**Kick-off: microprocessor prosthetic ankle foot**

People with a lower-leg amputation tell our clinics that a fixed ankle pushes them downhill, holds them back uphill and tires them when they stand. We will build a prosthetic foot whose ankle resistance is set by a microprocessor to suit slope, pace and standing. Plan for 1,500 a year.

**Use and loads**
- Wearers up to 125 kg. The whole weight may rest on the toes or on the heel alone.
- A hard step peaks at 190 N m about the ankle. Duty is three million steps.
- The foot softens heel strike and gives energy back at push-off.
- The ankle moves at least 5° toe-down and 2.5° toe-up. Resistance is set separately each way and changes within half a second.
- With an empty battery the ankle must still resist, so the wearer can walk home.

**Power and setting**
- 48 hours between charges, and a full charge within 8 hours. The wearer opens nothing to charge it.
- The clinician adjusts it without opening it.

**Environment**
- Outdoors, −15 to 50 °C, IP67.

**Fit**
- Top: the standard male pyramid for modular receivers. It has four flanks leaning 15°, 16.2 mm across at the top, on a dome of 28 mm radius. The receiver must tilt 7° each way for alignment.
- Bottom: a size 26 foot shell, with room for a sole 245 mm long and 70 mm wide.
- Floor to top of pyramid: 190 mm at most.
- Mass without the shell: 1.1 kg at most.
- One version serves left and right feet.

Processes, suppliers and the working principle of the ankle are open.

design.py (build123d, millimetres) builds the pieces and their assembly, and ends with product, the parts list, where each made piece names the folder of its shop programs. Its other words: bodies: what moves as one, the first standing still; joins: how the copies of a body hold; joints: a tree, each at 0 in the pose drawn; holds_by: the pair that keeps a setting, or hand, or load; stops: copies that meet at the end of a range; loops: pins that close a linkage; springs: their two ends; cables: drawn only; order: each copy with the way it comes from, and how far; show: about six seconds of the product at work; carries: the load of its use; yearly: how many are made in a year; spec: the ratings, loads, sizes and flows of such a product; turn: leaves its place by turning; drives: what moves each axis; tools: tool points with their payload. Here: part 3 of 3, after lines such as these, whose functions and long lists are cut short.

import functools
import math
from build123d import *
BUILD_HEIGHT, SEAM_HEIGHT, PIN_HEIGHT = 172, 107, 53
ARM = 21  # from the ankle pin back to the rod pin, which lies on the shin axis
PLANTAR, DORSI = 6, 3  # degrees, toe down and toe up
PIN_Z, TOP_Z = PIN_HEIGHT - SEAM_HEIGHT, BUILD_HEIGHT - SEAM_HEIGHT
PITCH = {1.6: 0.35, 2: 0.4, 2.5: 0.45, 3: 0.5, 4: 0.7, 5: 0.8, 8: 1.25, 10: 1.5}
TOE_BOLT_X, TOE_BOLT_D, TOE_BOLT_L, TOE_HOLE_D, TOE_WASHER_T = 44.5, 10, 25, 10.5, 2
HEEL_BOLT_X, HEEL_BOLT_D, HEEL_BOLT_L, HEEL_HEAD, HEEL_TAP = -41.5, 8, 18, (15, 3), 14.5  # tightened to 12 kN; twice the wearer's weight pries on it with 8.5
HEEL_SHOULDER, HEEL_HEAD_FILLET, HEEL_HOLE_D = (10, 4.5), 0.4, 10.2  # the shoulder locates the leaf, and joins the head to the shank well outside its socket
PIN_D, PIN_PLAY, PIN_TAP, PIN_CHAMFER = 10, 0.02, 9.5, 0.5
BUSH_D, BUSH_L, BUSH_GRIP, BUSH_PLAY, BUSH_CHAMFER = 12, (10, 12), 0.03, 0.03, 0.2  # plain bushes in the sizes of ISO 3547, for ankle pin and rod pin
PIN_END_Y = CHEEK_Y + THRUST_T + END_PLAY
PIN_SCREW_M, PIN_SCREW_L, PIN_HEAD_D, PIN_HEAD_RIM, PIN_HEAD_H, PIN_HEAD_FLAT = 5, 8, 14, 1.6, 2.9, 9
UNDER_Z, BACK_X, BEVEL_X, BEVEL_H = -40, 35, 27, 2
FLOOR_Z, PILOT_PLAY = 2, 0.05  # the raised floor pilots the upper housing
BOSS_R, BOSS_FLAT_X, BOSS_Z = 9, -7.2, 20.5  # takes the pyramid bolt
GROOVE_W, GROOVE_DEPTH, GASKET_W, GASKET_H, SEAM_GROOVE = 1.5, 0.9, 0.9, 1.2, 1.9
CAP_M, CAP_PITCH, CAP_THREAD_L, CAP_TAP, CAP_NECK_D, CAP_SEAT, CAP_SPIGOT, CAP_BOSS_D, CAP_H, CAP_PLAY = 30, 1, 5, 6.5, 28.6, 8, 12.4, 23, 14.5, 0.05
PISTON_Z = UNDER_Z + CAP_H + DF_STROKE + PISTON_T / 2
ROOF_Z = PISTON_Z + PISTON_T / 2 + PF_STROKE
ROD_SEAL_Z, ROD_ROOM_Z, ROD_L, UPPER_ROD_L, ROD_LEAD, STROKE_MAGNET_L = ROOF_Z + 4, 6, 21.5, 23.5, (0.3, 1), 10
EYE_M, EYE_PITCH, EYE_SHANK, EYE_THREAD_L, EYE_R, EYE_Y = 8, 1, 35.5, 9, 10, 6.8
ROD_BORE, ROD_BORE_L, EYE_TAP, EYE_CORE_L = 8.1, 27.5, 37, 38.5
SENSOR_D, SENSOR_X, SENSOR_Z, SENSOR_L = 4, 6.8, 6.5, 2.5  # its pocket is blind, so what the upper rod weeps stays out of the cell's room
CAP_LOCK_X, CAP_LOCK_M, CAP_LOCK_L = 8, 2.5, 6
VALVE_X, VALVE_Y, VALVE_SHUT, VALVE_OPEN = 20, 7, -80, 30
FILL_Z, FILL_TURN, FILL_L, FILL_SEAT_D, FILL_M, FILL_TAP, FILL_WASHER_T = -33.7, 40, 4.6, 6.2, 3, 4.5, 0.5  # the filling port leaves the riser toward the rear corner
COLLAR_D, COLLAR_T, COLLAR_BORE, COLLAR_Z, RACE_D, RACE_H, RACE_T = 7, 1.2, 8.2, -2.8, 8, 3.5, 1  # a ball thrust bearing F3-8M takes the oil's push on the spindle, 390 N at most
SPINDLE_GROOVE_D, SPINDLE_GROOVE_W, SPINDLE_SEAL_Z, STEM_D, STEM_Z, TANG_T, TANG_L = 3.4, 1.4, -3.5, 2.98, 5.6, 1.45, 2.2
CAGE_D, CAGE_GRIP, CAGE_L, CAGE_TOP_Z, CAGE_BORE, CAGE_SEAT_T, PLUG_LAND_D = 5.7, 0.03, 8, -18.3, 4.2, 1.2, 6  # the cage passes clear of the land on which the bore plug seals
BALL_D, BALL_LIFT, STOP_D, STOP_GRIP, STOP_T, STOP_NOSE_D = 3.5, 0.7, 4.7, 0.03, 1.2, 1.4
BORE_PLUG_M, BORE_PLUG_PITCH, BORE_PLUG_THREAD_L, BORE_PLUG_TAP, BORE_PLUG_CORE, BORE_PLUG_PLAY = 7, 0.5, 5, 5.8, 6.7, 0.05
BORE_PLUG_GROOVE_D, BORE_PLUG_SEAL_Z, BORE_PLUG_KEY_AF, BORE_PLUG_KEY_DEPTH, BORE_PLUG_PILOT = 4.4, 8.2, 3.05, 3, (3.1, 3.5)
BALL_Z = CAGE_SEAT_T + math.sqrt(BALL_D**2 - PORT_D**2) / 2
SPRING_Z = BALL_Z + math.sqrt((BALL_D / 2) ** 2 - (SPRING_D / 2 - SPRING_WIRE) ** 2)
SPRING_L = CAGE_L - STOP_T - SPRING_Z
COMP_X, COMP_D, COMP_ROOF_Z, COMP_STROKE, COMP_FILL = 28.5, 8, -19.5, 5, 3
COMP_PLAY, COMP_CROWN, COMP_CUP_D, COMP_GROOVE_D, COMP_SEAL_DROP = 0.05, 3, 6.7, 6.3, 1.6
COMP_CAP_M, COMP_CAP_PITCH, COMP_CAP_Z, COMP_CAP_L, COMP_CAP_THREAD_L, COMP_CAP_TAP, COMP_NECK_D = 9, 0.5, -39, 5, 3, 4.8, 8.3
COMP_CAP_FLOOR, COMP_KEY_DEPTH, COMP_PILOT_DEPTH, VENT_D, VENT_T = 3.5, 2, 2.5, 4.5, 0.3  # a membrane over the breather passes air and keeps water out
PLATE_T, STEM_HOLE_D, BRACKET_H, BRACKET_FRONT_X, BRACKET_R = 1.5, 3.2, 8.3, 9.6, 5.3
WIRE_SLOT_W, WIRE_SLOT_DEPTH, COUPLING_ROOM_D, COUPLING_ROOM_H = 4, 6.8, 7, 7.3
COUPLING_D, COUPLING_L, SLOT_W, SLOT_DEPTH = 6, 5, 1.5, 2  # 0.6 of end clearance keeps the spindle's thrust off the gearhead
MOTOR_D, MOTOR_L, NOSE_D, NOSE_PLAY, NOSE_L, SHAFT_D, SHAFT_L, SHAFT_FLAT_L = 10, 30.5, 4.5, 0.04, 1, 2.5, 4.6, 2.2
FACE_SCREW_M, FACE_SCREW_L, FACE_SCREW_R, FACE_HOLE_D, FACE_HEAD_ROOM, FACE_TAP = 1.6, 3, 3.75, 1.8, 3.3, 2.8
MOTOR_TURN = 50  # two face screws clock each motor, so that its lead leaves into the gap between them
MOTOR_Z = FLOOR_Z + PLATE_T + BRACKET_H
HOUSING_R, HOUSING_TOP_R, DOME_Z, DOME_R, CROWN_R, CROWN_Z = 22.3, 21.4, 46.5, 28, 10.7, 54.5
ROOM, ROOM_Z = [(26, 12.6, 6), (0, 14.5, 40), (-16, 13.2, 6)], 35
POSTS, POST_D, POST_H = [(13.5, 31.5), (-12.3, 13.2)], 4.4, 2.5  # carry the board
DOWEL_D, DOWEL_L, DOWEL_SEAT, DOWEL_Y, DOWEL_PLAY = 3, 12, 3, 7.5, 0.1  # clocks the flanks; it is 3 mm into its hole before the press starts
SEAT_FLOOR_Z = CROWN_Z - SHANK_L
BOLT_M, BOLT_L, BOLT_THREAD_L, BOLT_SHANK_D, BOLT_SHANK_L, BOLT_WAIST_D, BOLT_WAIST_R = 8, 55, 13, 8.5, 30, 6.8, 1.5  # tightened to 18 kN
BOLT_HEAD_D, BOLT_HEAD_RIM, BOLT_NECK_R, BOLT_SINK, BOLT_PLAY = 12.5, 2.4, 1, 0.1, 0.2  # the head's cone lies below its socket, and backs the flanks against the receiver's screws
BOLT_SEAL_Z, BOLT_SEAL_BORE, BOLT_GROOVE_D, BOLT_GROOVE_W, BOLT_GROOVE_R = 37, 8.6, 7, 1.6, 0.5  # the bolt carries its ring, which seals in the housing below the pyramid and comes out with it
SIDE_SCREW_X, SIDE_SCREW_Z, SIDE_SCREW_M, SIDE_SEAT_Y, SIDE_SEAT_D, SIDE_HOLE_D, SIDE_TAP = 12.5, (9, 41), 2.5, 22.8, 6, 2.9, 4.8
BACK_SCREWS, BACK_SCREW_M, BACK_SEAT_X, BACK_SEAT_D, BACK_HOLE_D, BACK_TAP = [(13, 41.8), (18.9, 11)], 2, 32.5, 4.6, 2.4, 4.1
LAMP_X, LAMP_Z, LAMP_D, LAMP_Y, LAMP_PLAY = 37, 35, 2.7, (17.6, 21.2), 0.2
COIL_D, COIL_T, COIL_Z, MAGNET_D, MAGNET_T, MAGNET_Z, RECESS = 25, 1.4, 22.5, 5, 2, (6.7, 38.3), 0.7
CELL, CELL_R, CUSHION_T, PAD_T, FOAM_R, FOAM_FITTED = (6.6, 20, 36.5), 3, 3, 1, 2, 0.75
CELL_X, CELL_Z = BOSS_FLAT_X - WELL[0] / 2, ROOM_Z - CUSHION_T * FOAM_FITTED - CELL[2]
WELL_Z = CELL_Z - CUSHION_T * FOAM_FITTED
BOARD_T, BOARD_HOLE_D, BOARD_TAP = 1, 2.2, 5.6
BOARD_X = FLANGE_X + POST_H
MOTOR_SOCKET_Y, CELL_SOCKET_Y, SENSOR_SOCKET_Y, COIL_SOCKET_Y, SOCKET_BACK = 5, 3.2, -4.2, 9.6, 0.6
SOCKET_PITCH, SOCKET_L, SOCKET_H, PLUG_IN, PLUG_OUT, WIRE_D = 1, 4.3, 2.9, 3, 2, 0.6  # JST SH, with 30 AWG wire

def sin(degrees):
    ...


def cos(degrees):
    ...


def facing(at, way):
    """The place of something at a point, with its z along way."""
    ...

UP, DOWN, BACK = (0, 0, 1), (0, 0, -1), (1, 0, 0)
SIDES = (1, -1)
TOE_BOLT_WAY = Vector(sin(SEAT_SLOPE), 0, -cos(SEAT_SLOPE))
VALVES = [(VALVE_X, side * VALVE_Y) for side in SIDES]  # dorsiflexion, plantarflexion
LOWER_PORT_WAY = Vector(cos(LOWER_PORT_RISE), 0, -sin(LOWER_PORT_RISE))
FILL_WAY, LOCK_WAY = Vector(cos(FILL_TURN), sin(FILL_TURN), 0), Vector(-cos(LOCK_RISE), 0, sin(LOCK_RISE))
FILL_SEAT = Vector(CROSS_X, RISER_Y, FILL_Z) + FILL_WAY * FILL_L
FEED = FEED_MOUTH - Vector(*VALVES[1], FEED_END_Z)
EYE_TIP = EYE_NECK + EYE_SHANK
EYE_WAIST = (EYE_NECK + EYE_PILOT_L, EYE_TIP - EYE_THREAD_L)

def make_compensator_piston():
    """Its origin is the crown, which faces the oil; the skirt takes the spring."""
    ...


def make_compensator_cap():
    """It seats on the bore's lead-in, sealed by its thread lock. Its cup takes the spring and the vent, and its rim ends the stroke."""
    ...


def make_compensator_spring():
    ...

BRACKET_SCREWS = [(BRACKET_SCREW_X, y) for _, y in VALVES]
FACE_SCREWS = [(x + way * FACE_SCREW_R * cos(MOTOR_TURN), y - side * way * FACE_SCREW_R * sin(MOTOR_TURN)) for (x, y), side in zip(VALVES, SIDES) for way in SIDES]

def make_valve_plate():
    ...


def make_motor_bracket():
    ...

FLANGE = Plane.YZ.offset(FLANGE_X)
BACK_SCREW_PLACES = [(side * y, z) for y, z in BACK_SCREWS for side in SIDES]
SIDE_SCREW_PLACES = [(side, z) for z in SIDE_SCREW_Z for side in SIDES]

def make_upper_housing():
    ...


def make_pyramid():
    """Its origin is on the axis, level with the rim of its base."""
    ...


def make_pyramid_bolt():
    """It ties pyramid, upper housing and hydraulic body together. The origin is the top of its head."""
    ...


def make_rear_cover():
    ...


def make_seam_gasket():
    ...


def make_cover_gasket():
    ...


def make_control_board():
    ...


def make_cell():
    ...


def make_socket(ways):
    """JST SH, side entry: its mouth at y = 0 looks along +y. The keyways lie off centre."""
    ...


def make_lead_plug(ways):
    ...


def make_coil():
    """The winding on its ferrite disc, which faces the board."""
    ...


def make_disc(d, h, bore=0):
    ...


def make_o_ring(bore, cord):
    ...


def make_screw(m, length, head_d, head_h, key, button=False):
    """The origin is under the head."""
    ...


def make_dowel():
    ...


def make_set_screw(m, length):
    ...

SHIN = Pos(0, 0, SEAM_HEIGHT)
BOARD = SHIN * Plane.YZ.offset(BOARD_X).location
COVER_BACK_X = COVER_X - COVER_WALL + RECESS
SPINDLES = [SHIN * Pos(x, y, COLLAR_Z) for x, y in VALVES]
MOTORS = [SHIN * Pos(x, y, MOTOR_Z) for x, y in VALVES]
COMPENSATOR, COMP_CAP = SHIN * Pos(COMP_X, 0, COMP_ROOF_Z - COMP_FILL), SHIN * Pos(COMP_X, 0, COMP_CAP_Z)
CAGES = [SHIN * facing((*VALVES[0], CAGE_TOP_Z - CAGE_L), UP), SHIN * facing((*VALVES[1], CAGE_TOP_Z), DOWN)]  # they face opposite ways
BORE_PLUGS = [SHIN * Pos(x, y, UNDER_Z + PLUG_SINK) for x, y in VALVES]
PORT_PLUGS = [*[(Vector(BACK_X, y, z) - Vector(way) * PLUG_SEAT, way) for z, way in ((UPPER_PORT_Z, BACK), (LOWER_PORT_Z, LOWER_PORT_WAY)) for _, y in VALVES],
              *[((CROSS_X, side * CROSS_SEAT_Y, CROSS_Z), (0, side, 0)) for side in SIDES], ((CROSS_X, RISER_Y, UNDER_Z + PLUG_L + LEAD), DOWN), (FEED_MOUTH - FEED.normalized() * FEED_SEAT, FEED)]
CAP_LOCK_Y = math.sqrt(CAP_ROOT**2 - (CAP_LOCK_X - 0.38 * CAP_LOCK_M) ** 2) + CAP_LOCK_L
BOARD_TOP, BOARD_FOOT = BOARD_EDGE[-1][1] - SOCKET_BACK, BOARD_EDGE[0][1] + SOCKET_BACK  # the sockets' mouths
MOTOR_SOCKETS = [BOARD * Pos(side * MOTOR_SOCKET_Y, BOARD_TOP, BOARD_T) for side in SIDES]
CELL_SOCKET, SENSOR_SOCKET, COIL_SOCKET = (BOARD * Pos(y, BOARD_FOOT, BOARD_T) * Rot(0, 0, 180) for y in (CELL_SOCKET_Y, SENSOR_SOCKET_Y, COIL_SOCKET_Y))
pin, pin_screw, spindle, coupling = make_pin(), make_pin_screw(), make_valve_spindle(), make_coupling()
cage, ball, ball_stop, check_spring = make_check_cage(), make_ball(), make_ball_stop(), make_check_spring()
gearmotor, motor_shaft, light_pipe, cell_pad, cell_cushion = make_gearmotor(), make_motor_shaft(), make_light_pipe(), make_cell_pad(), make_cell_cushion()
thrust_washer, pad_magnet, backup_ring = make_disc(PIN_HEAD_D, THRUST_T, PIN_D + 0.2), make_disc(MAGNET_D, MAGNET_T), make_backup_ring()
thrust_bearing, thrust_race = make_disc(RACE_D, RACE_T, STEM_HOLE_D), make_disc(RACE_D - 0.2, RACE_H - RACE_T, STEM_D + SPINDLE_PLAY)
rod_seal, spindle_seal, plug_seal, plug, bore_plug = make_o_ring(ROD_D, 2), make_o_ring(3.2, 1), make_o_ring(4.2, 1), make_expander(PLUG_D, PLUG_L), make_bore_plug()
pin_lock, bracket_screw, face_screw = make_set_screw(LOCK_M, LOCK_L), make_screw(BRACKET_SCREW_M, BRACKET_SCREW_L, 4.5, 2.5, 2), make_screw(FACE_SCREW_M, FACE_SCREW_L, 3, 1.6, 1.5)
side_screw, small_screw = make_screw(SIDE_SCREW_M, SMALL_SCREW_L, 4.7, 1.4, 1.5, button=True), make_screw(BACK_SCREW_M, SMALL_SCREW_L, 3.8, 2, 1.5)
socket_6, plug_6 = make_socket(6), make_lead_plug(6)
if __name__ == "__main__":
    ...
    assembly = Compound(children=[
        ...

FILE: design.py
        SHIN * facing((CAP_LOCK_X, CAP_LOCK_Y, FILL_Z), (0, 1, 0)) * make_set_screw(CAP_LOCK_M, CAP_LOCK_L),  # Cap set screw-1
        *[SHIN * facing(at, way) * plug for at, way in PORT_PLUGS],  # Port plug
        *[place * bore_plug for place in BORE_PLUGS],  # Bore plug
        *[place * Pos(0, 0, BORE_PLUG_SEAL_Z) * plug_seal for place in BORE_PLUGS],  # Plug seal
        SHIN * facing(FILL_SEAT, FILL_WAY) * make_disc(5.5, FILL_WASHER_T, FILL_M + 0.1),  # Filling washer-1
        SHIN * facing(FILL_SEAT + FILL_WAY * FILL_WASHER_T, FILL_WAY) * make_screw(FILL_M, 4, 5.7, 1.65, 2, button=True),  # Filling screw-1
        *[place * cage for place in CAGES],  # Check cage
        *[place * Pos(0, 0, BALL_Z) * ball for place in CAGES],  # Check ball
        *[place * Pos(0, 0, SPRING_Z) * check_spring for place in CAGES],  # Check spring
        *[place * facing((0, 0, CAGE_L), DOWN) * ball_stop for place in CAGES],  # Ball stop
        COMPENSATOR * make_compensator_piston(),  # Compensator piston-1
        COMPENSATOR * Pos(0, 0, -COMP_SEAL_DROP) * make_o_ring(6.2, 1),  # Compensator seal-1
        COMP_CAP * Pos(0, 0, COMP_CAP_FLOOR) * make_compensator_spring(),  # Compensator spring-1
        COMP_CAP * make_compensator_cap(),  # Compensator cap-1
        COMP_CAP * Pos(0, 0, COMP_CAP_FLOOR) * make_disc(VENT_D, VENT_T),  # Vent membrane-1
        *[place * spindle for place in SPINDLES],  # Valve spindle
        *[place * Pos(0, 0, SPINDLE_SEAL_Z) * spindle_seal for place in SPINDLES],  # Spindle seal
        *[place * Pos(0, 0, COLLAR_T) * thrust_race for place in SPINDLES],  # Thrust race
        *[place * Pos(0, 0, COLLAR_T + RACE_H - RACE_T) * thrust_bearing for place in SPINDLES],  # Thrust bearing
        SHIN * Pos(0, 0, FLOOR_Z) * make_valve_plate(),  # Valve plate-1
        *[SHIN * Pos(x, y, STEM_Z - SLOT_DEPTH) * coupling for x, y in VALVES],  # Coupling
        SHIN * Pos(0, 0, FLOOR_Z + PLATE_T) * make_motor_bracket(),  # Motor bracket-1
        *[SHIN * Pos(x, y, MOTOR_Z) * bracket_screw for x, y in BRACKET_SCREWS],  # Bracket screw
        *[place * Rot(0, 0, -side * MOTOR_TURN) * gearmotor for place, side in zip(MOTORS, SIDES)],  # Gearmotor
        *[place * motor_shaft for place in MOTORS],  # Gearmotor shaft
        *[SHIN * facing((x, y, FLOOR_Z + PLATE_T + COUPLING_ROOM_H), DOWN) * face_screw for x, y in FACE_SCREWS],  # Motor screw
        SHIN * facing((SENSOR_X, 0, SENSOR_Z), BACK) * make_disc(SENSOR_D - 0.1, SENSOR_L),  # Stroke sensor-1
        *[SHIN * Pos(CELL_X, 0, z) * cell_cushion for z in (WELL_Z, ROOM_Z - CUSHION_T)],  # Cell cushion
        SHIN * Pos(CELL_X, 0, CELL_Z) * make_cell(),  # Cell-1
        *[SHIN * Pos(x, 0, CELL_Z + CELL[2] / 2) * Rot(0, 90, 0) * cell_pad for x in (CELL_X - CELL[0] / 2 - PAD_T, CELL_X + CELL[0] / 2)],  # Cell pad
        SHIN * Pos(0, 0, -GROOVE_DEPTH) * make_seam_gasket(),  # Seam gasket-1
        SHIN * make_upper_housing(),  # Upper housing-1
        SHIN * Pos(0, 0, BOLT_SEAL_Z) * make_o_ring(6.8, 1),  # Bolt seal-1
        SHIN * Pos(0, DOWEL_Y, SEAT_FLOOR_Z - DOWEL_SEAT) * make_dowel(),  # Pyramid dowel-1
        SHIN * Pos(0, 0, CROWN_Z) * make_pyramid(),  # Pyramid-1
        SHIN * Pos(0, 0, TOP_Z - BOLT_SINK) * make_pyramid_bolt(),  # Pyramid bolt-1
        BOARD * make_control_board(),  # Control board-1
        *[BOARD * Pos(y, z, BOARD_T) * small_screw for y, z in POSTS],  # Board screw
        *[place * socket_6 for place in MOTOR_SOCKETS],  # Motor socket
        *[place * plug_6 for place in MOTOR_SOCKETS],  # Motor plug
        CELL_SOCKET * make_socket(3),  # Cell socket-1
        CELL_SOCKET * make_lead_plug(3),  # Cell plug-1
        SENSOR_SOCKET * make_socket(4),  # Sensor socket-1
        SENSOR_SOCKET * make_lead_plug(4),  # Sensor plug-1
        COIL_SOCKET * make_socket(2),  # Coil socket-1
        COIL_SOCKET * make_lead_plug(2),  # Coil plug-1
        SHIN * FLANGE.offset(-GROOVE_DEPTH).location * make_cover_gasket(),  # Cover gasket-1
        SHIN * make_rear_cover(),  # Rear cover-1
        SHIN * facing((COVER_BACK_X - COIL_T, 0, COIL_Z), BACK) * make_coil(),  # Charging coil-1

        *[SHIN * facing((COVER_BACK_X - MAGNET_T, 0, z), BACK) * pad_magnet for z in MAGNET_Z],  # Pad magnet
        *[SHIN * facing((LAMP_X, side * LAMP_Y[0], LAMP_Z), (0, side, 0)) * light_pipe for side in SIDES],  # Light pipe
        *[SHIN * facing((BACK_SEAT_X, y, z), BACK) * small_screw for y, z in BACK_SCREW_PLACES],  # Back screw
        *[SHIN * facing((SIDE_SCREW_X, side * SIDE_SEAT_Y, z), (0, side, 0)) * side_screw for side, z in SIDE_SCREW_PLACES],  # Side screw
    ])


# ================================================================ The product
def copies(name, *numbers):
    return [f"{name}-{n}" for n in numbers or (1,)]


def made(folder, material, finish, **more):
    return {"folder": folder, "material": material, "finish": finish, **more}


def bought(name, material, finish, **more):
    return {"bought": name, "material": material, "finish": finish, **more}


def thread(male, d, start, end, pitch=None, at=(0, 0)):
    return {"male": male, "d": d, "pitch": pitch or PITCH[d], "from": [*at, start], "to": [*at, end]}


def put(what, way, travel, **more):
    return {"put": what if isinstance(what, list) else [what], "from": list(way), "travel": travel, **more}


def shin(x, y, z):
    return [x, y, SEAM_HEIGHT + z]


def lead(colours, *points):
    """Wires side by side through (x, y, z, way[, across]) in the shin; they fan out to the plug's pitch at the last point."""
    wires = []
    for k, colour in enumerate(colours):
        aside, through = k - (len(colours) - 1) / 2, []
        for (x, y, z, way, *across), pitch in zip(points, [WIRE_D] * (len(points) - 1) + [SOCKET_PITCH]):
            through.append(["shin", shin(*Vector(x, y, z) + Vector(*across or RIGHT) * aside * pitch), list(way)])
        wires.append({"d": WIRE_D, "finish": f"{colour} plastic", "through": through})
    return wires


def motor_lead(side):
    """It leaves into the gap between the motors, and hangs in a loop in the window."""
    out, across = Vector(cos(MOTOR_TURN), -side * sin(MOTOR_TURN)), (side * sin(MOTOR_TURN), cos(MOTOR_TURN), 0)
    root, bent = (Vector(VALVE_X, side * VALVE_Y) + out * r for r in (MOTOR_D / 2 - 0.2, MOTOR_D / 2 + 1.7))
    return lead(("white", "yellow", "green", "blue", "black", "red"), (root.X, root.Y, MOTOR_LEAD_Z, out, across), (bent.X, bent.Y, MOTOR_LEAD_Z - SLACK_R, DOWN, across),
                (SLACK_X - SLACK_R, side * 2.4, MOTOR_SLACK_Z, DOWN), (SLACK_X, side * 3.2, MOTOR_SLACK_Z - SLACK_R, BACK), (SLACK_X + SLACK_R, side * 4, MOTOR_SLACK_Z, UP),
                (SLACK_X + SLACK_R, side * MOTOR_LEAD_Y, MOTOR_LEAD_Z - 2.3, UP), (PLUG_X - 3.1, side * MOTOR_LEAD_Y, MOTOR_LEAD_Z, BACK), (PLUG_X, side * MOTOR_SOCKET_Y, BOARD_TOP + PLUG_OUT, DOWN))


def slot_to_plug(slot_y, plug_y):
    """The way of a lead from the bracket's slot, through a loop in the window, up into its plug."""
    return [(SLACK_X - 2 * SLACK_R - 0.3, slot_y, SENSOR_Z, BACK), (SLACK_X - SLACK_R, slot_y, SENSOR_Z + SLACK_R + 0.3, UP), (SLACK_X - SLACK_R, (slot_y + plug_y) / 2, LEAD_SLACK_Z, UP),
            (SLACK_X, (slot_y + plug_y) / 2, LEAD_SLACK_Z + SLACK_R, BACK), (SLACK_X + SLACK_R, (slot_y + plug_y) / 2, LEAD_SLACK_Z, DOWN), (SLACK_X + SLACK_R, plug_y, LEAD_Z + 2.3, DOWN),
            (PLUG_X - 2.7, plug_y, LEAD_Z, BACK), (PLUG_X, plug_y, BOARD_FOOT - PLUG_OUT, UP)]


def check_steps(n, way):
    return [{"put": [f"Check cage-{n}"]}, put(f"Check ball-{n}", way, 10), put(f"Check spring-{n}", way, 10), put(f"Ball stop-{n}", way, 6)]


def on_axis(place, z):
    return list((place * Pos(0, 0, z)).position)


ALLOY, STAINLESS, HARD = "aluminium 7075-T6", "stainless steel 316", "stainless steel 420"
ANODISED, DARK, FRONT, LEFT, RIGHT = "#1b1b1d anodised aluminium", "#303032 anodised aluminium", (-1, 0, 0), (0, -1, 0), (0, 1, 0)
GEARMOTOR = "DC servo motor 10 mm, 3 V 0.3 W, with 256:1 gearhead, encoder and suppression capacitor"
THRUST_BEARING = "ball thrust bearing F3-8M, 3 x 8 x 3.5"
LAMINATE, TITANIUM = "carbon-epoxy laminate", "titanium grade 5"
BYPASSES = ("dorsiflexion", "plantarflexion")
BUSHES = [*copies("Bush", 1, 2), *copies("Rod bush", 1, 2)]
WEARER = 1230  # N, of 125 kg
SOFT, FIRM = 10, -52  # valve settings: about 2 and 30 N m at 40 degrees a second
PLUG_X, LEAD_Z = BOARD_X + BOARD_T + SOCKET_H / 2, BOARD_FOOT - PLUG_OUT - 3
MOTOR_LEAD_Y, MOTOR_LEAD_Z, LOOP_X, LOOP_Z = 4.6, BOARD_TOP + PLUG_OUT + 3.4, 39.2, 35
SLACK_X, SLACK_R, MOTOR_SLACK_Z, LEAD_SLACK_Z, CELL_LEAD_Z = 27.8, 2, 28, 15, 30  # each loop gives 20 mm for plugging in
LOWER_CHAMBER, UPPER_CHAMBER = shin(-12.5, 0, UNDER_Z + CAP_H - 0.8), shin(-10, 0, ROOF_Z - 1)

product = {
    "name": "Microprocessor prosthetic ankle foot",
    "yearly": 1500,
    # The O-rings that bear a step's oil pressure are of 90 Shore, the others of 70. All seals and foam are drawn as they are before they are squeezed
    # Threads in metal take thread lock; the cover's screws have a nylon patch instead, as thread lock cracks PC-ABS.
    "pieces": {
        "Carrier": made("carrier", ALLOY, ANODISED),
        "Toe spring": bought("carbon-epoxy toe spring of a prosthetic foot, size 26, graded for 125 kg", LAMINATE, "#3a3a3c plastic", grams=84),
        "Heel spring": bought("carbon-epoxy heel spring of a prosthetic foot, size 26, graded for 125 kg", LAMINATE, "#3a3a3c plastic", grams=29),
        "Toe washer": {"bought": "ISO7089 M10", "finish": "stainless steel"},
        "Toe bolt": bought("DIN 6912 M10x25 low head cap screw, A4-80, thread lock", STAINLESS, "stainless steel", threads=[thread(True, TOE_BOLT_D, 0, -TOE_BOLT_L)]),
        "Heel bolt": bought("shouldered low head disc bolt M8x18, shoulder 10 x 4.5, T40, titanium grade 5, thread lock", TITANIUM, "stainless steel", grams=6,
                            threads=[thread(True, HEEL_BOLT_D, -HEEL_SHOULDER[1], -HEEL_BOLT_L)]),
        **{name: bought(f"plain bush {PIN_D} x {BUSH_D} x {length}, bronze backed with a woven PTFE liner, 140 MPa oscillating", "phosphor bronze", "bronze") for name, length in zip(("Bush", "Rod bush"), BUSH_L)},
        "Inner pin seal": {"bought": "ORING 12x1.5", "material": "rubber NBR"},
        "Outer pin seal": {"bought": "ORING 10x1.2", "material": "rubber NBR"},
        "Pin": made("pin", HARD, "stainless steel", threads=[thread(False, PIN_SCREW_M, end * PIN_END_Y, end * (PIN_END_Y - PIN_TAP)) for end in SIDES]),
        "Thrust washer": bought("thrust washer 10 x 14 x 0.5", "acetal (POM)", "black plastic"),
        "Pin screw": made("pin_screw", STAINLESS, "blackened steel", threads=[thread(True, PIN_SCREW_M, 0, -PIN_SCREW_L)]),
        "Pin set screw": {"bought": "ISO4026 M4x4", "finish": "stainless steel"},
        "Hydraulic body": made("hydraulic_body", ALLOY, ANODISED, threads=[
            thread(False, CAP_M, UNDER_Z, UNDER_Z + CAP_TAP, CAP_PITCH), thread(False, BOLT_M, BOSS_Z, ROD_ROOM_Z), thread(False, COMP_CAP_M, UNDER_Z, UNDER_Z + COMP_CAP_TAP, COMP_CAP_PITCH, (COMP_X, 0)),
            *[thread(False, BORE_PLUG_M, UNDER_Z, UNDER_Z + BORE_PLUG_TAP, BORE_PLUG_PITCH, at) for at in VALVES]]),
        "Piston": made("piston", HARD, "stainless steel", threads=[thread(False, EYE_M, ROD_BORE_L - ROD_L, EYE_TAP - ROD_L, EYE_PITCH)]),
        "Piston seal": {"bought": "ORING 22.5x2.5", "material": "rubber NBR"},
        "Stroke magnet": {"bought": "MAGNET 5x10"},
        "Rod eye": made("rod_eye", HARD, "stainless steel", threads=[thread(True, EYE_M, EYE_WAIST[1], EYE_TIP, EYE_PITCH)]),
        "Cylinder cap": made("cylinder_cap", ALLOY, DARK, threads=[thread(True, CAP_M, 0, CAP_THREAD_L, CAP_PITCH)]),
        "Cap seal": {"bought": "ORING 25x1.5", "material": "rubber NBR"},
        "Rod seal": {"bought": "ORING 12x2", "material": "rubber NBR"},
        "Back-up ring": bought("scarf-cut back-up ring 12 x 15.3 x 1.2", "PTFE", "white plastic", flexible=True),
        "Rod wiper": bought("snap-in rod wiper 12 x 16 x 3", "TPU", "black rubber"),
        "Cap set screw": {"bought": "ISO4026 M2.5x6", "finish": "stainless steel"},
        "Port plug": bought("expander sealing plug 3 x 3.6, 450 bar", "stainless steel 303", "stainless steel"),
        "Bore plug": made("bore_plug", "stainless steel 303", "stainless steel", threads=[thread(True, BORE_PLUG_M, 0, BORE_PLUG_THREAD_L, BORE_PLUG_PITCH)]),
        "Plug seal": {"bought": "ORING 4.2x1", "material": "rubber NBR"},
        "Filling washer": bought("sealing washer 3 x 5.5 x 0.5", "aluminium 1050-H14", "aluminium"),
        "Filling screw": {"bought": "ISO7380 M3x4", "material": STAINLESS, "finish": "blackened steel"},
        "Check cage": made("check_cage", "stainless steel 303", "stainless steel"),
        "Check ball": {"bought": "BALL 3.5", "finish": "stainless steel"},
        "Check spring": made("check_spring", "stainless steel 304", "stainless steel"),
        "Ball stop": made("ball_stop", "brass C360", "brass"),
        "Compensator piston": made("compensator_piston", "brass C360", "brass"),
        "Compensator seal": {"bought": "ORING 6.2x1", "material": "rubber NBR"},
        "Compensator spring": made("compensator_spring", "stainless steel 304", "stainless steel"),
        "Compensator cap": made("compensator_cap", "stainless steel 303", "stainless steel", threads=[thread(True, COMP_CAP_M, 0, COMP_CAP_THREAD_L, COMP_CAP_PITCH)]),
        "Vent membrane": bought("self-adhesive vent 4.5 x 0.3, ePTFE membrane on a PET backing, IP68", "PET", "white plastic"),
        "Valve spindle": made("valve_spindle", "stainless steel 303", "stainless steel"),
        "Spindle seal": {"bought": "ORING 3.2x1", "material": "rubber NBR"},
        "Thrust bearing": bought(THRUST_BEARING, "steel", "stainless steel", grams=0.3),
        "Thrust race": bought(THRUST_BEARING, "steel", "stainless steel", grams=0.5),
        "Valve plate": made("valve_plate", "stainless steel 304", "stainless steel"),
        "Coupling": made("coupling", "brass C360", "brass"),
        "Motor bracket": made("motor_bracket", "aluminium 6061-T6", "aluminium"),
        "Bracket screw": {"bought": "ISO4762 M2.5x16", "finish": "blackened steel"},
        "Gearmotor": bought(GEARMOTOR, "steel", "zinc steel", grams=12, threads=[thread(False, FACE_SCREW_M, 0, FACE_TAP, at=(way * FACE_SCREW_R, 0)) for way in SIDES]),
        "Gearmotor shaft": bought(GEARMOTOR, "steel", "stainless steel", grams=0.3),
        "Motor screw": {"bought": "ISO4762 M1.6x3", "finish": "stainless steel"},
        "Stroke sensor": bought("linear Hall sensor 3 V, potted probe 3.9 x 2.5 with lead", "PA6", "black plastic", grams=0.3),
        "Cell cushion": made("cell_cushion", "foam", "grey foam"),
        "Cell": bought("lithium-ion pouch battery 662036, 3.7 V 0.5 Ah, with protection circuit and thermistor", "lithium cell", "aluminium", grams=12),
        "Cell pad": made("cell_pad", "foam", "grey foam"),
        "Seam gasket": made("seam_gasket", "silicone", "black rubber"),
        "Upper housing": made("upper_housing", ALLOY, "#242426 anodised aluminium"),
        "Bolt seal": {"bought": "ORING 6.8x1", "material": "rubber NBR"},
        "Pyramid dowel": {"bought": "ISO2338 3x12", "finish": "stainless steel"},
        "Pyramid": made("pyramid", HARD, "stainless steel"),
        "Pyramid bolt": made("pyramid_bolt", HARD, "stainless steel", threads=[thread(True, BOLT_M, BOLT_THREAD_L - BOLT_L, -BOLT_L)]),
        "Control board": made("control_board", "FR4", "green plastic"),
        "Board screw": {"bought": "ISO4762 M2x6", "finish": "stainless steel"},
        "Motor socket": bought("JST SH socket SM06B-SRSS-TB, 1 A", "PA6", "white plastic", grams=0.2),
        "Motor plug": bought("JST SH plug SHR-06V-S-B, 1 A", "PA6", "white plastic", grams=0.1),
        "Cell socket": bought("JST SH socket SM03B-SRSS-TB, 1 A", "PA6", "white plastic", grams=0.1),
        "Cell plug": bought("JST SH plug SHR-03V-S-B, 1 A", "PA6", "white plastic", grams=0.1),
        "Sensor socket": bought("JST SH socket SM04B-SRSS-TB, 1 A", "PA6", "white plastic", grams=0.1),  # one way stays empty: no two kinds of lead have the same plug
        "Sensor plug": bought("JST SH plug SHR-04V-S-B, 1 A", "PA6", "white plastic", grams=0.1),
        "Coil socket": bought("JST SH socket SM02B-SRSS-TB, 1 A", "PA6", "white plastic", grams=0.1),
        "Coil plug": bought("JST SH plug SHR-02V-S-B, 1 A", "PA6", "white plastic", grams=0.1),
        "Cover gasket": made("cover_gasket", "silicone", "black rubber"),
        "Rear cover": made("rear_cover", "PC-ABS", "#262628 plastic"),
        "Charging coil": bought("wireless charging receiver coil 25 mm, 12 uH, on ferrite", "copper", "copper", grams=3),
        "Pad magnet": {"bought": "MAGNET 5x2"},
        "Light pipe": bought("light pipe 2.5 x 3.6", "PC", "clear"),
        "Back screw": {"bought": "ISO4762 M2x6", "material": STAINLESS, "finish": "blackened steel"},
        "Side screw": {"bought": "ISO7380 M2.5x6", "material": STAINLESS, "finish": "blackened steel"},
    },
    "bodies": {
        "foot": ["Carrier-1", "Toe spring-1", "Heel spring-1", "Toe washer-1", "Toe bolt-1", "Heel bolt-1", *BUSHES,
                 *[copy for name in ("Inner pin seal", "Outer pin seal", "Thrust washer") for copy in copies(name, 1, 2, 3, 4)]],
        "shin": ["Hydraulic body-1", "Pin-1", *copies("Pin screw", 1, 2), "Pin set screw-1", "Cylinder cap-1", "Cap seal-1", "Rod wiper-1", "Cap set screw-1", *copies("Port plug", *range(1, 9)),
                 "Filling washer-1", "Filling screw-1", "Compensator cap-1", "Vent membrane-1", "Compensator spring-1", "Valve plate-1", "Motor bracket-1", "Stroke sensor-1", "Cell-1", "Seam gasket-1", "Upper housing-1",
                 "Bolt seal-1", "Pyramid dowel-1", "Pyramid-1", "Pyramid bolt-1", "Control board-1", "Cover gasket-1", "Rear cover-1", "Charging coil-1",
                 *[f"{name} {end}-1" for name in ("Cell", "Sensor", "Coil") for end in ("socket", "plug")],
                 *[copy for name in ("Rod seal", "Back-up ring", "Bore plug", "Plug seal", "Check cage", "Check spring", "Ball stop", "Thrust bearing", "Bracket screw", "Gearmotor", "Board screw",
                                     "Motor socket", "Motor plug", "Pad magnet", "Light pipe", "Cell pad", "Cell cushion") for copy in copies(name, 1, 2)],
                 *[copy for name in ("Motor screw", "Back screw", "Side screw") for copy in copies(name, 1, 2, 3, 4)]],
        "piston": ["Piston-1", "Piston seal-1", "Stroke magnet-1", "Rod eye-1", "Pin-2", *copies("Pin screw", 3, 4), "Pin set screw-2"],
        **{f"{way} throttle": [f"{name}-{n}" for name in ("Valve spindle", "Spindle seal", "Thrust race", "Coupling", "Gearmotor shaft")] for n, way in enumerate(BYPASSES, 1)},
        **{f"{way} ball": [f"Check ball-{n}"] for n, way in enumerate(BYPASSES, 1)},
        "compensator": ["Compensator piston-1", "Compensator seal-1"],
    },
    "joins": [
        *[[copy, "Carrier-1", "press"] for copy in BUSHES],
        *[[copy, "Hydraulic body-1", "press"] for copy in (*copies("Port plug", *range(1, 9)), *copies("Check cage", 1, 2))],  # a port plug slides in and is then spread by its ball
        *[[f"Ball stop-{n}", f"Check cage-{n}", "press"] for n in (1, 2)],
        *[[copy, "Upper housing-1", "press"] for copy in ("Pyramid dowel-1", "Pyramid-1")],
        ["Stroke magnet-1", "Piston-1", "glue"], ["Stroke sensor-1", "Hydraulic body-1", "glue"], ["Vent membrane-1", "Compensator cap-1", "glue"],
        ["Cell cushion-1", "Hydraulic body-1", "glue"], ["Cell cushion-2", "Upper housing-1", "glue"], *[[copy, "Cell-1", "glue"] for copy in ("Cell cushion-1", *copies("Cell pad", 1, 2))],
        *[[copy, "Rear cover-1", "glue"] for copy in ("Charging coil-1", *copies("Pad magnet", 1, 2), *copies("Light pipe", 1, 2))],  # the glue seals the lamps' holes
        *[join for name, n in (("Motor", 1), ("Motor", 2), ("Cell", 1), ("Sensor", 1), ("Coil", 1))
          for join in ([f"{name} socket-{n}", "Control board-1", "solder"], [f"{name} plug-{n}", f"{name} socket-{n}", "press"])],  # the plugs have a friction lock and pull out again
    ],
    # The wearer moves the ankle against the oil, and the oil moves the check balls and the compensator.
    "joints": [
        {"name": "ankle", "type": "hinge", "on": "foot", "moves": "shin", "at": [-ARM, 0, PIN_HEIGHT], "axis": [0, 1, 0], "range": [-DORSI, PLANTAR], "holds_by": "load"},
        {"name": "piston", "type": "turn-slide", "on": "shin", "moves": "piston", "at": shin(0, 0, PISTON_Z), "axis": [0, 0, 1], "about": [0, 1, 0]},
        *[{"name": f"{way} valve", "type": "hinge", "on": "shin", "moves": f"{way} throttle", "at": on_axis(place, 0), "axis": [0, 0, 1], "range": [VALVE_SHUT, VALVE_OPEN]}
          for way, place in zip(BYPASSES, SPINDLES)],
        *[{"name": f"{way} check", "type": "slide", "on": "shin", "moves": f"{way} ball", "at": on_axis(place, BALL_Z), "axis": [0, 0, lift], "range": [0, BALL_LIFT], "holds_by": "load"}
          for way, place, lift in zip(BYPASSES, CAGES, SIDES)],
        {"name": "compensator", "type": "slide", "on": "shin", "moves": "compensator", "at": on_axis(COMPENSATOR, 0), "axis": [0, 0, 1], "range": [COMP_FILL - COMP_STROKE, COMP_FILL], "holds_by": "load"},
    ],
    "loops": [{"between": ["piston", "foot"], "at": [0, 0, PIN_HEIGHT], "axis": [0, 1, 0]}],
    "stops": [
        {"joint": "ankle", "at": PLANTAR, "between": ["Piston-1", "Hydraulic body-1"]},
        {"joint": "ankle", "at": -DORSI, "between": ["Piston-1", "Cylinder cap-1"]},
        *[{"joint": f"{way} check", "at": at, "between": [f"Check ball-{n}", f"{other}-{n}"]} for n, way in enumerate(BYPASSES, 1) for at, other in ((0, "Check cage"), (BALL_LIFT, "Ball stop"))],
        *[{"joint": f"{way} valve", "at": at, "between": [f"Valve spindle-{n}", "Hydraulic body-1"]} for n, way in enumerate(BYPASSES, 1) for at in (VALVE_SHUT, VALVE_OPEN)],
        *[{"joint": "compensator", "at": at, "between": ["Compensator piston-1", other]} for at, other in ((COMP_FILL - COMP_STROKE, "Compensator cap-1"), (COMP_FILL, "Hydraulic body-1"))],
    ],
    "springs": [
        *[{"copy": f"Check spring-{n}", "from": ["shin", on_axis(place, SPRING_Z + SPRING_L)], "to": [f"{way} ball", on_axis(place, SPRING_Z)]} for n, (way, place) in enumerate(zip(BYPASSES, CAGES), 1)],
        {"copy": "Compensator spring-1", "from": ["shin", on_axis(COMP_CAP, COMP_CAP_FLOOR)], "to": ["compensator", on_axis(COMPENSATOR, -COMP_CROWN)]},
    ],
    # No motor moves the ankle: the two drives set its damping, and their gearing holds the setting without current. The speed is that without load.
    # At 200 bar a spindle drags with 0.047 N m: its seal 0.019, the port's side load 0.024 and its thrust bearing 0.004.
    # After a reset each is run slowly against its shut stop, with the foot unloaded, and its encoder counts from there.
    "drives": [{"joint": f"{way} valve", "by": [f"Gearmotor-{n}", f"Gearmotor shaft-{n}"], "rated": 0.05, "peak": 0.12, "speed": 300} for n, way in enumerate(BYPASSES, 1)],
    "tools": [{"on": "Pyramid-1", "at": [0, 0, BUILD_HEIGHT], "payload_kg": 125}],
    # Rails. VBAT: the cell, 3.2 to 4.2 V, 0.6 A at most, through J3 (cell lead; its third wire is the thermistor).
    # VRECT: the coil through J5 (coil lead) and a bridge, 6 V, 0.15 A, with a 12 V suppressor for surges. U1 reads it, and tells the pad to hold it or to stop by switching C15 across the coil with Q1.
    # VCHG: follower Q4 from VRECT, 5 V at most; it burns nothing when no charge flows. From it charger U4 feeds the cell with 0.13 A, full in 5.5 hours; it reads the thermistor itself, and charges only from 5 to 45 C.
    # +3V0: regulator U5 from VBAT, 30 mA at most, for the controller with its radio U1 and the inertial sensor U2; Q2 switches it to the encoders and Q3 to the stroke sensor.
    # Motors: bridges U3 and U6 on VBAT, pulsed to 3 V, one at a time and 0.4 A at stall, through J1 and J2 (motor leads, from pin 1: red and black to the motor, blue supply, green ground, yellow and white encoder A and B).
    # Stroke sensor: analogue input of U1 through J4 (sensor lead). There is no brake, fan or stop button: with a flat cell the valves are parked.
    # Mean current in use: U1 and U2 2 mA, the stroke sensor 3 mA for a tenth of the time, a motor with the encoders 110 mA for a twentieth, lamps 0.2 mA: 8 mA, or 62 hours. Asleep it takes 0.05 mA.
    "cables": [
        *[wire for side in SIDES for wire in motor_lead(side)],
        *lead(("red", "white", "black"), (CELL_X + 1, CELL[1] / 2 + 0.7, CELL_LEAD_Z, BACK), (-4, 10.5, CELL_LEAD_Z, (1, -0.1, 0)), (4, 7.5, CELL_LEAD_Z - 1, (1, -0.4, -0.3)), (12, 1.5, BOSS_Z, DOWN),
              (12.3, 1, 12, DOWN), (17, 1, 7.3, BACK), *slot_to_plug(1, CELL_SOCKET_Y)),
        *lead(("red", "blue", "black"), (SENSOR_X + SENSOR_L, 0, SENSOR_Z, BACK), (17, -1, SENSOR_Z, BACK), *slot_to_plug(-1, SENSOR_SOCKET_Y - SOCKET_PITCH / 2)),
        # The coil's lead makes a loop, so that it is plugged in with the cover held aside
        *lead(("brown", "brown"), (COVER_BACK_X - COIL_T, COIL_SOCKET_Y, COIL_Z - 7, (-0.2, 0, 1)), (LOOP_X + 2, COIL_SOCKET_Y, COIL_Z, UP), (LOOP_X + 2, COIL_SOCKET_Y, LOOP_Z - 2, UP),
              (LOOP_X, COIL_SOCKET_Y, LOOP_Z, FRONT), (LOOP_X - 2, COIL_SOCKET_Y, LOOP_Z - 2, DOWN), (LOOP_X - 2, COIL_SOCKET_Y, COIL_Z - 4, DOWN), (PLUG_X + 5.4, COIL_SOCKET_Y, BOARD_FOOT - PLUG_OUT, DOWN),
              (PLUG_X + 2.7, COIL_SOCKET_Y, LEAD_Z, FRONT), (PLUG_X, COIL_SOCKET_Y, BOARD_FOOT - PLUG_OUT, UP)),
    ],
    "order": [
        {"group": "dorsiflexion check valve", "steps": check_steps(1, UP)},
        {"group": "plantarflexion check valve", "steps": check_steps(2, DOWN)},
        *[{"group": f"spindle {n}", "steps": [{"put": [f"Valve spindle-{n}"]}, put(f"Spindle seal-{n}", DOWN, 16), put([f"Thrust race-{n}", f"Thrust bearing-{n}"], UP, 10)]} for n in (1, 2)],
        *[{"group": f"bore plug {n}", "steps": [{"put": [f"Bore plug-{n}"]}, put(f"Plug seal-{n}", UP, 8)]} for n in (1, 2)],
        {"group": "piston", "steps": [{"put": ["Piston-1"]}, put("Piston seal-1", UP, 30)]},
        {"group": "compensator", "steps": [{"put": ["Compensator piston-1"]}, put("Compensator seal-1", UP, 6), put("Compensator spring-1", DOWN, 8)]},
        {"group": "compensator cap", "steps": [{"put": ["Compensator cap-1"]}, put("Vent membrane-1", UP, 5)]},
        {"group": "pyramid bolt", "steps": [{"put": ["Pyramid bolt-1"]}, put("Bolt seal-1", DOWN, 30)]},
        {"group": "cap", "steps": [{"put": ["Cylinder cap-1"]}, put("Cap seal-1", UP, 10), put("Back-up ring-2", UP, 10), put("Rod seal-2", UP, 10), put("Rod wiper-1", DOWN, 8)]},
        {"group": "valve drives", "steps": [{"put": ["Motor bracket-1"]}, *[put([f"Gearmotor-{n}", f"Gearmotor shaft-{n}"], UP, 10) for n in (1, 2)], put(copies("Motor screw", 1, 2, 3, 4), DOWN, 12)]},
        {"group": "cell", "steps": [{"put": ["Cell-1"]}, put("Cell pad-1", FRONT, 5), put("Cell pad-2", BACK, 5)]},
        # The pyramid is turned by hand until it drops onto its dowel, and is then pressed home
        {"group": "housing", "steps": [{"put": ["Upper housing-1"]}, put("Pyramid dowel-1", UP, 22), put("Pyramid-1", UP, 20), put("Cell cushion-2", DOWN, 40), put("Cover gasket-1", BACK, 6)]},
        {"group": "board", "steps": [{"put": ["Control board-1"]}, put([*copies("Motor socket", 1, 2), "Cell socket-1", "Sensor socket-1", "Coil socket-1"], BACK, 5)]},
        {"group": "cover", "steps": [{"put": ["Rear cover-1"]}, put(["Charging coil-1", *copies("Pad magnet", 1, 2)], FRONT, 45), put("Light pipe-1", RIGHT, 10), put("Light pipe-2", LEFT, 10)]},
        {"group": "ankle unit", "steps": [
            {"put": ["Hydraulic body-1"]},
            put("@dorsiflexion check valve", DOWN, 50), put("@plantarflexion check valve", DOWN, 50), put("@bore plug 1", DOWN, 40), put("@bore plug 2", DOWN, 40), put("Port plug-7", DOWN, 35),
            put(copies("Port plug", 1, 2), BACK, 8), put(copies("Port plug", 3, 4), LOWER_PORT_WAY, 8), put("Port plug-5", RIGHT, 14), put("Port plug-6", LEFT, 14), put("Port plug-8", FEED.normalized(), 8),
            put("@compensator", DOWN, 45), put("@compensator cap", DOWN, 40),
            put("Back-up ring-1", DOWN, 60), put("Rod seal-1", DOWN, 60), put("@piston", DOWN, 70), put("@cap", DOWN, 45), put("Cap set screw-1", RIGHT, 12), put("Rod eye-1", DOWN, 60), put("Stroke magnet-1", UP, 30),
            put("@spindle 1", UP, 45), put("@spindle 2", UP, 45), put("Valve plate-1", UP, 25), put(copies("Coupling", 1, 2), UP, 25), put("Stroke sensor-1", BACK, 30),
            put("@valve drives", UP, 25), put(copies("Bracket screw", 1, 2), UP, 50),
            # About 3 ml of oil go in under vacuum while the piston is stroked, and 0.15 ml more are metered into the compensator, which gives 4 bar; the oil isn't drawn
            put("Filling washer-1", FILL_WAY, 8), put("Filling screw-1", FILL_WAY, 12),
            # The cell's lead is laid round the boss and down into the bracket's slot. All leads are tucked into the gap between the motors while the housing comes down, and then drawn out of its window
            put(["Seam gasket-1", "Cell cushion-1"], UP, 55), put("@cell", UP, 55), put("@housing", UP, 50), put("@pyramid bolt", UP, 60),
            put("@board", BACK, 10), put(copies("Board screw", 1, 2), BACK, 12),
            {"put": copies("Motor plug", 1, 2), "path": [[0, 0, 4], [10, 0, 0]]}, {"put": ["Cell plug-1", "Sensor plug-1", "Coil plug-1"], "path": [[0, 0, -4], [10, 0, 0]]},
            put("@cover", BACK, 40), put(copies("Back screw", 1, 2, 3, 4), BACK, 20), put(copies("Side screw", 1, 3), RIGHT, 12), put(copies("Side screw", 2, 4), LEFT, 12)]},
        {"put": ["Carrier-1"]},
        # The bushes are pressed in from outside, against a gauge in the fork. Bushes and rings are greased, and the set screws are tightened once the rings have centred lug and eye
        *[put(BUSHES[k::2], (0, side, 0), 16) for k, side in enumerate(SIDES)],
        *[{"put": copies("Inner pin seal", n, n + 2), "path": [[0, -side * 3, 0], [0, 0, 20]]} for n, side in enumerate(SIDES, 1)],
        put("@ankle unit", UP, 25), put(copies("Pin", 1, 2), LEFT, 50),
        *[put(copies(name, n, n + 2), (0, side, 0), 14) for n, side in enumerate(SIDES, 1) for name in ("Outer pin seal", "Thrust washer", "Pin screw")],
        put("Pin set screw-1", LOCK_WAY, 12), put("Pin set screw-2", DOWN, 45),
        {"put": ["Toe spring-1"], "turn": {"at": [20, 0, -160], "axis": [0, 1, 0], "angle": 12}, "path": [[200, 0, 0]]},
        put("Toe washer-1", TOE_BOLT_WAY, 8), put("Toe bolt-1", TOE_BOLT_WAY, 30), put("Heel spring-1", DOWN, 15), put("Heel bolt-1", DOWN, 25),
    ],
    "show": [
        {"move": {"plantarflexion valve": SOFT, "dorsiflexion valve": FIRM}, "seconds": 0.5},
        {"move": {"ankle": PLANTAR, "plantarflexion check": BALL_LIFT}, "seconds": 0.5},
        {"move": {"plantarflexion check": 0, "dorsiflexion check": BALL_LIFT}, "seconds": 0.1},
        {"move": {"ankle": -DORSI}, "seconds": 1.4},
        {"move": {"dorsiflexion check": 0, "plantarflexion valve": FIRM, "dorsiflexion valve": SOFT}, "seconds": 0.6},
        {"move": {"ankle": PLANTAR, "plantarflexion check": BALL_LIFT}, "seconds": 1.2},
        {"move": {"plantarflexion check": 0, "dorsiflexion check": BALL_LIFT}, "seconds": 0.1},
        {"move": {"ankle": -DORSI}, "seconds": 0.6},
        {"move": {"dorsiflexion check": 0, "plantarflexion valve": 0, "dorsiflexion valve": 0}, "seconds": 0.4},
        {"move": {"ankle": 0, "plantarflexion check": BALL_LIFT}, "seconds": 0.4},
        {"move": {"plantarflexion check": 0}, "seconds": 0.1},
    ],
    "carries": [{"on": ["Pyramid-1"], "newtons": WEARER}],
    "spec": {
        "grams": 1000, "size": [220, 62, BUILD_HEIGHT], "volts": 3.7, "watts": 0.035, "run_hours": 48, "ip": 67, "use": "outdoor", "celsius": [-15, 50],
        # The whole wearer on the toes or on the heel; 200 bar is a step's peak of 190 N m against a shut valve
        "loads": [{"on": "Toe spring-1", "newtons": WEARER, "way": list(UP), "at": [-135, 0, 0]}, {"on": "Heel spring-1", "newtons": WEARER, "way": list(UP), "at": [55, 0, 0]},
                  {"in": "Hydraulic body-1", "bar": 200}],
        "flows": [{"of": "oil", "bar": 200, "in": start, "out": end, "open": {f"{way} valve": VALVE_OPEN, f"{way} check": BALL_LIFT}, "shut": {f"{way} valve": VALVE_SHUT, f"{way} check": BALL_LIFT}, "bore": 0.8}
                  for way, start, end in zip(BYPASSES, (LOWER_CHAMBER, UPPER_CHAMBER), (UPPER_CHAMBER, LOWER_CHAMBER))],
    },
}
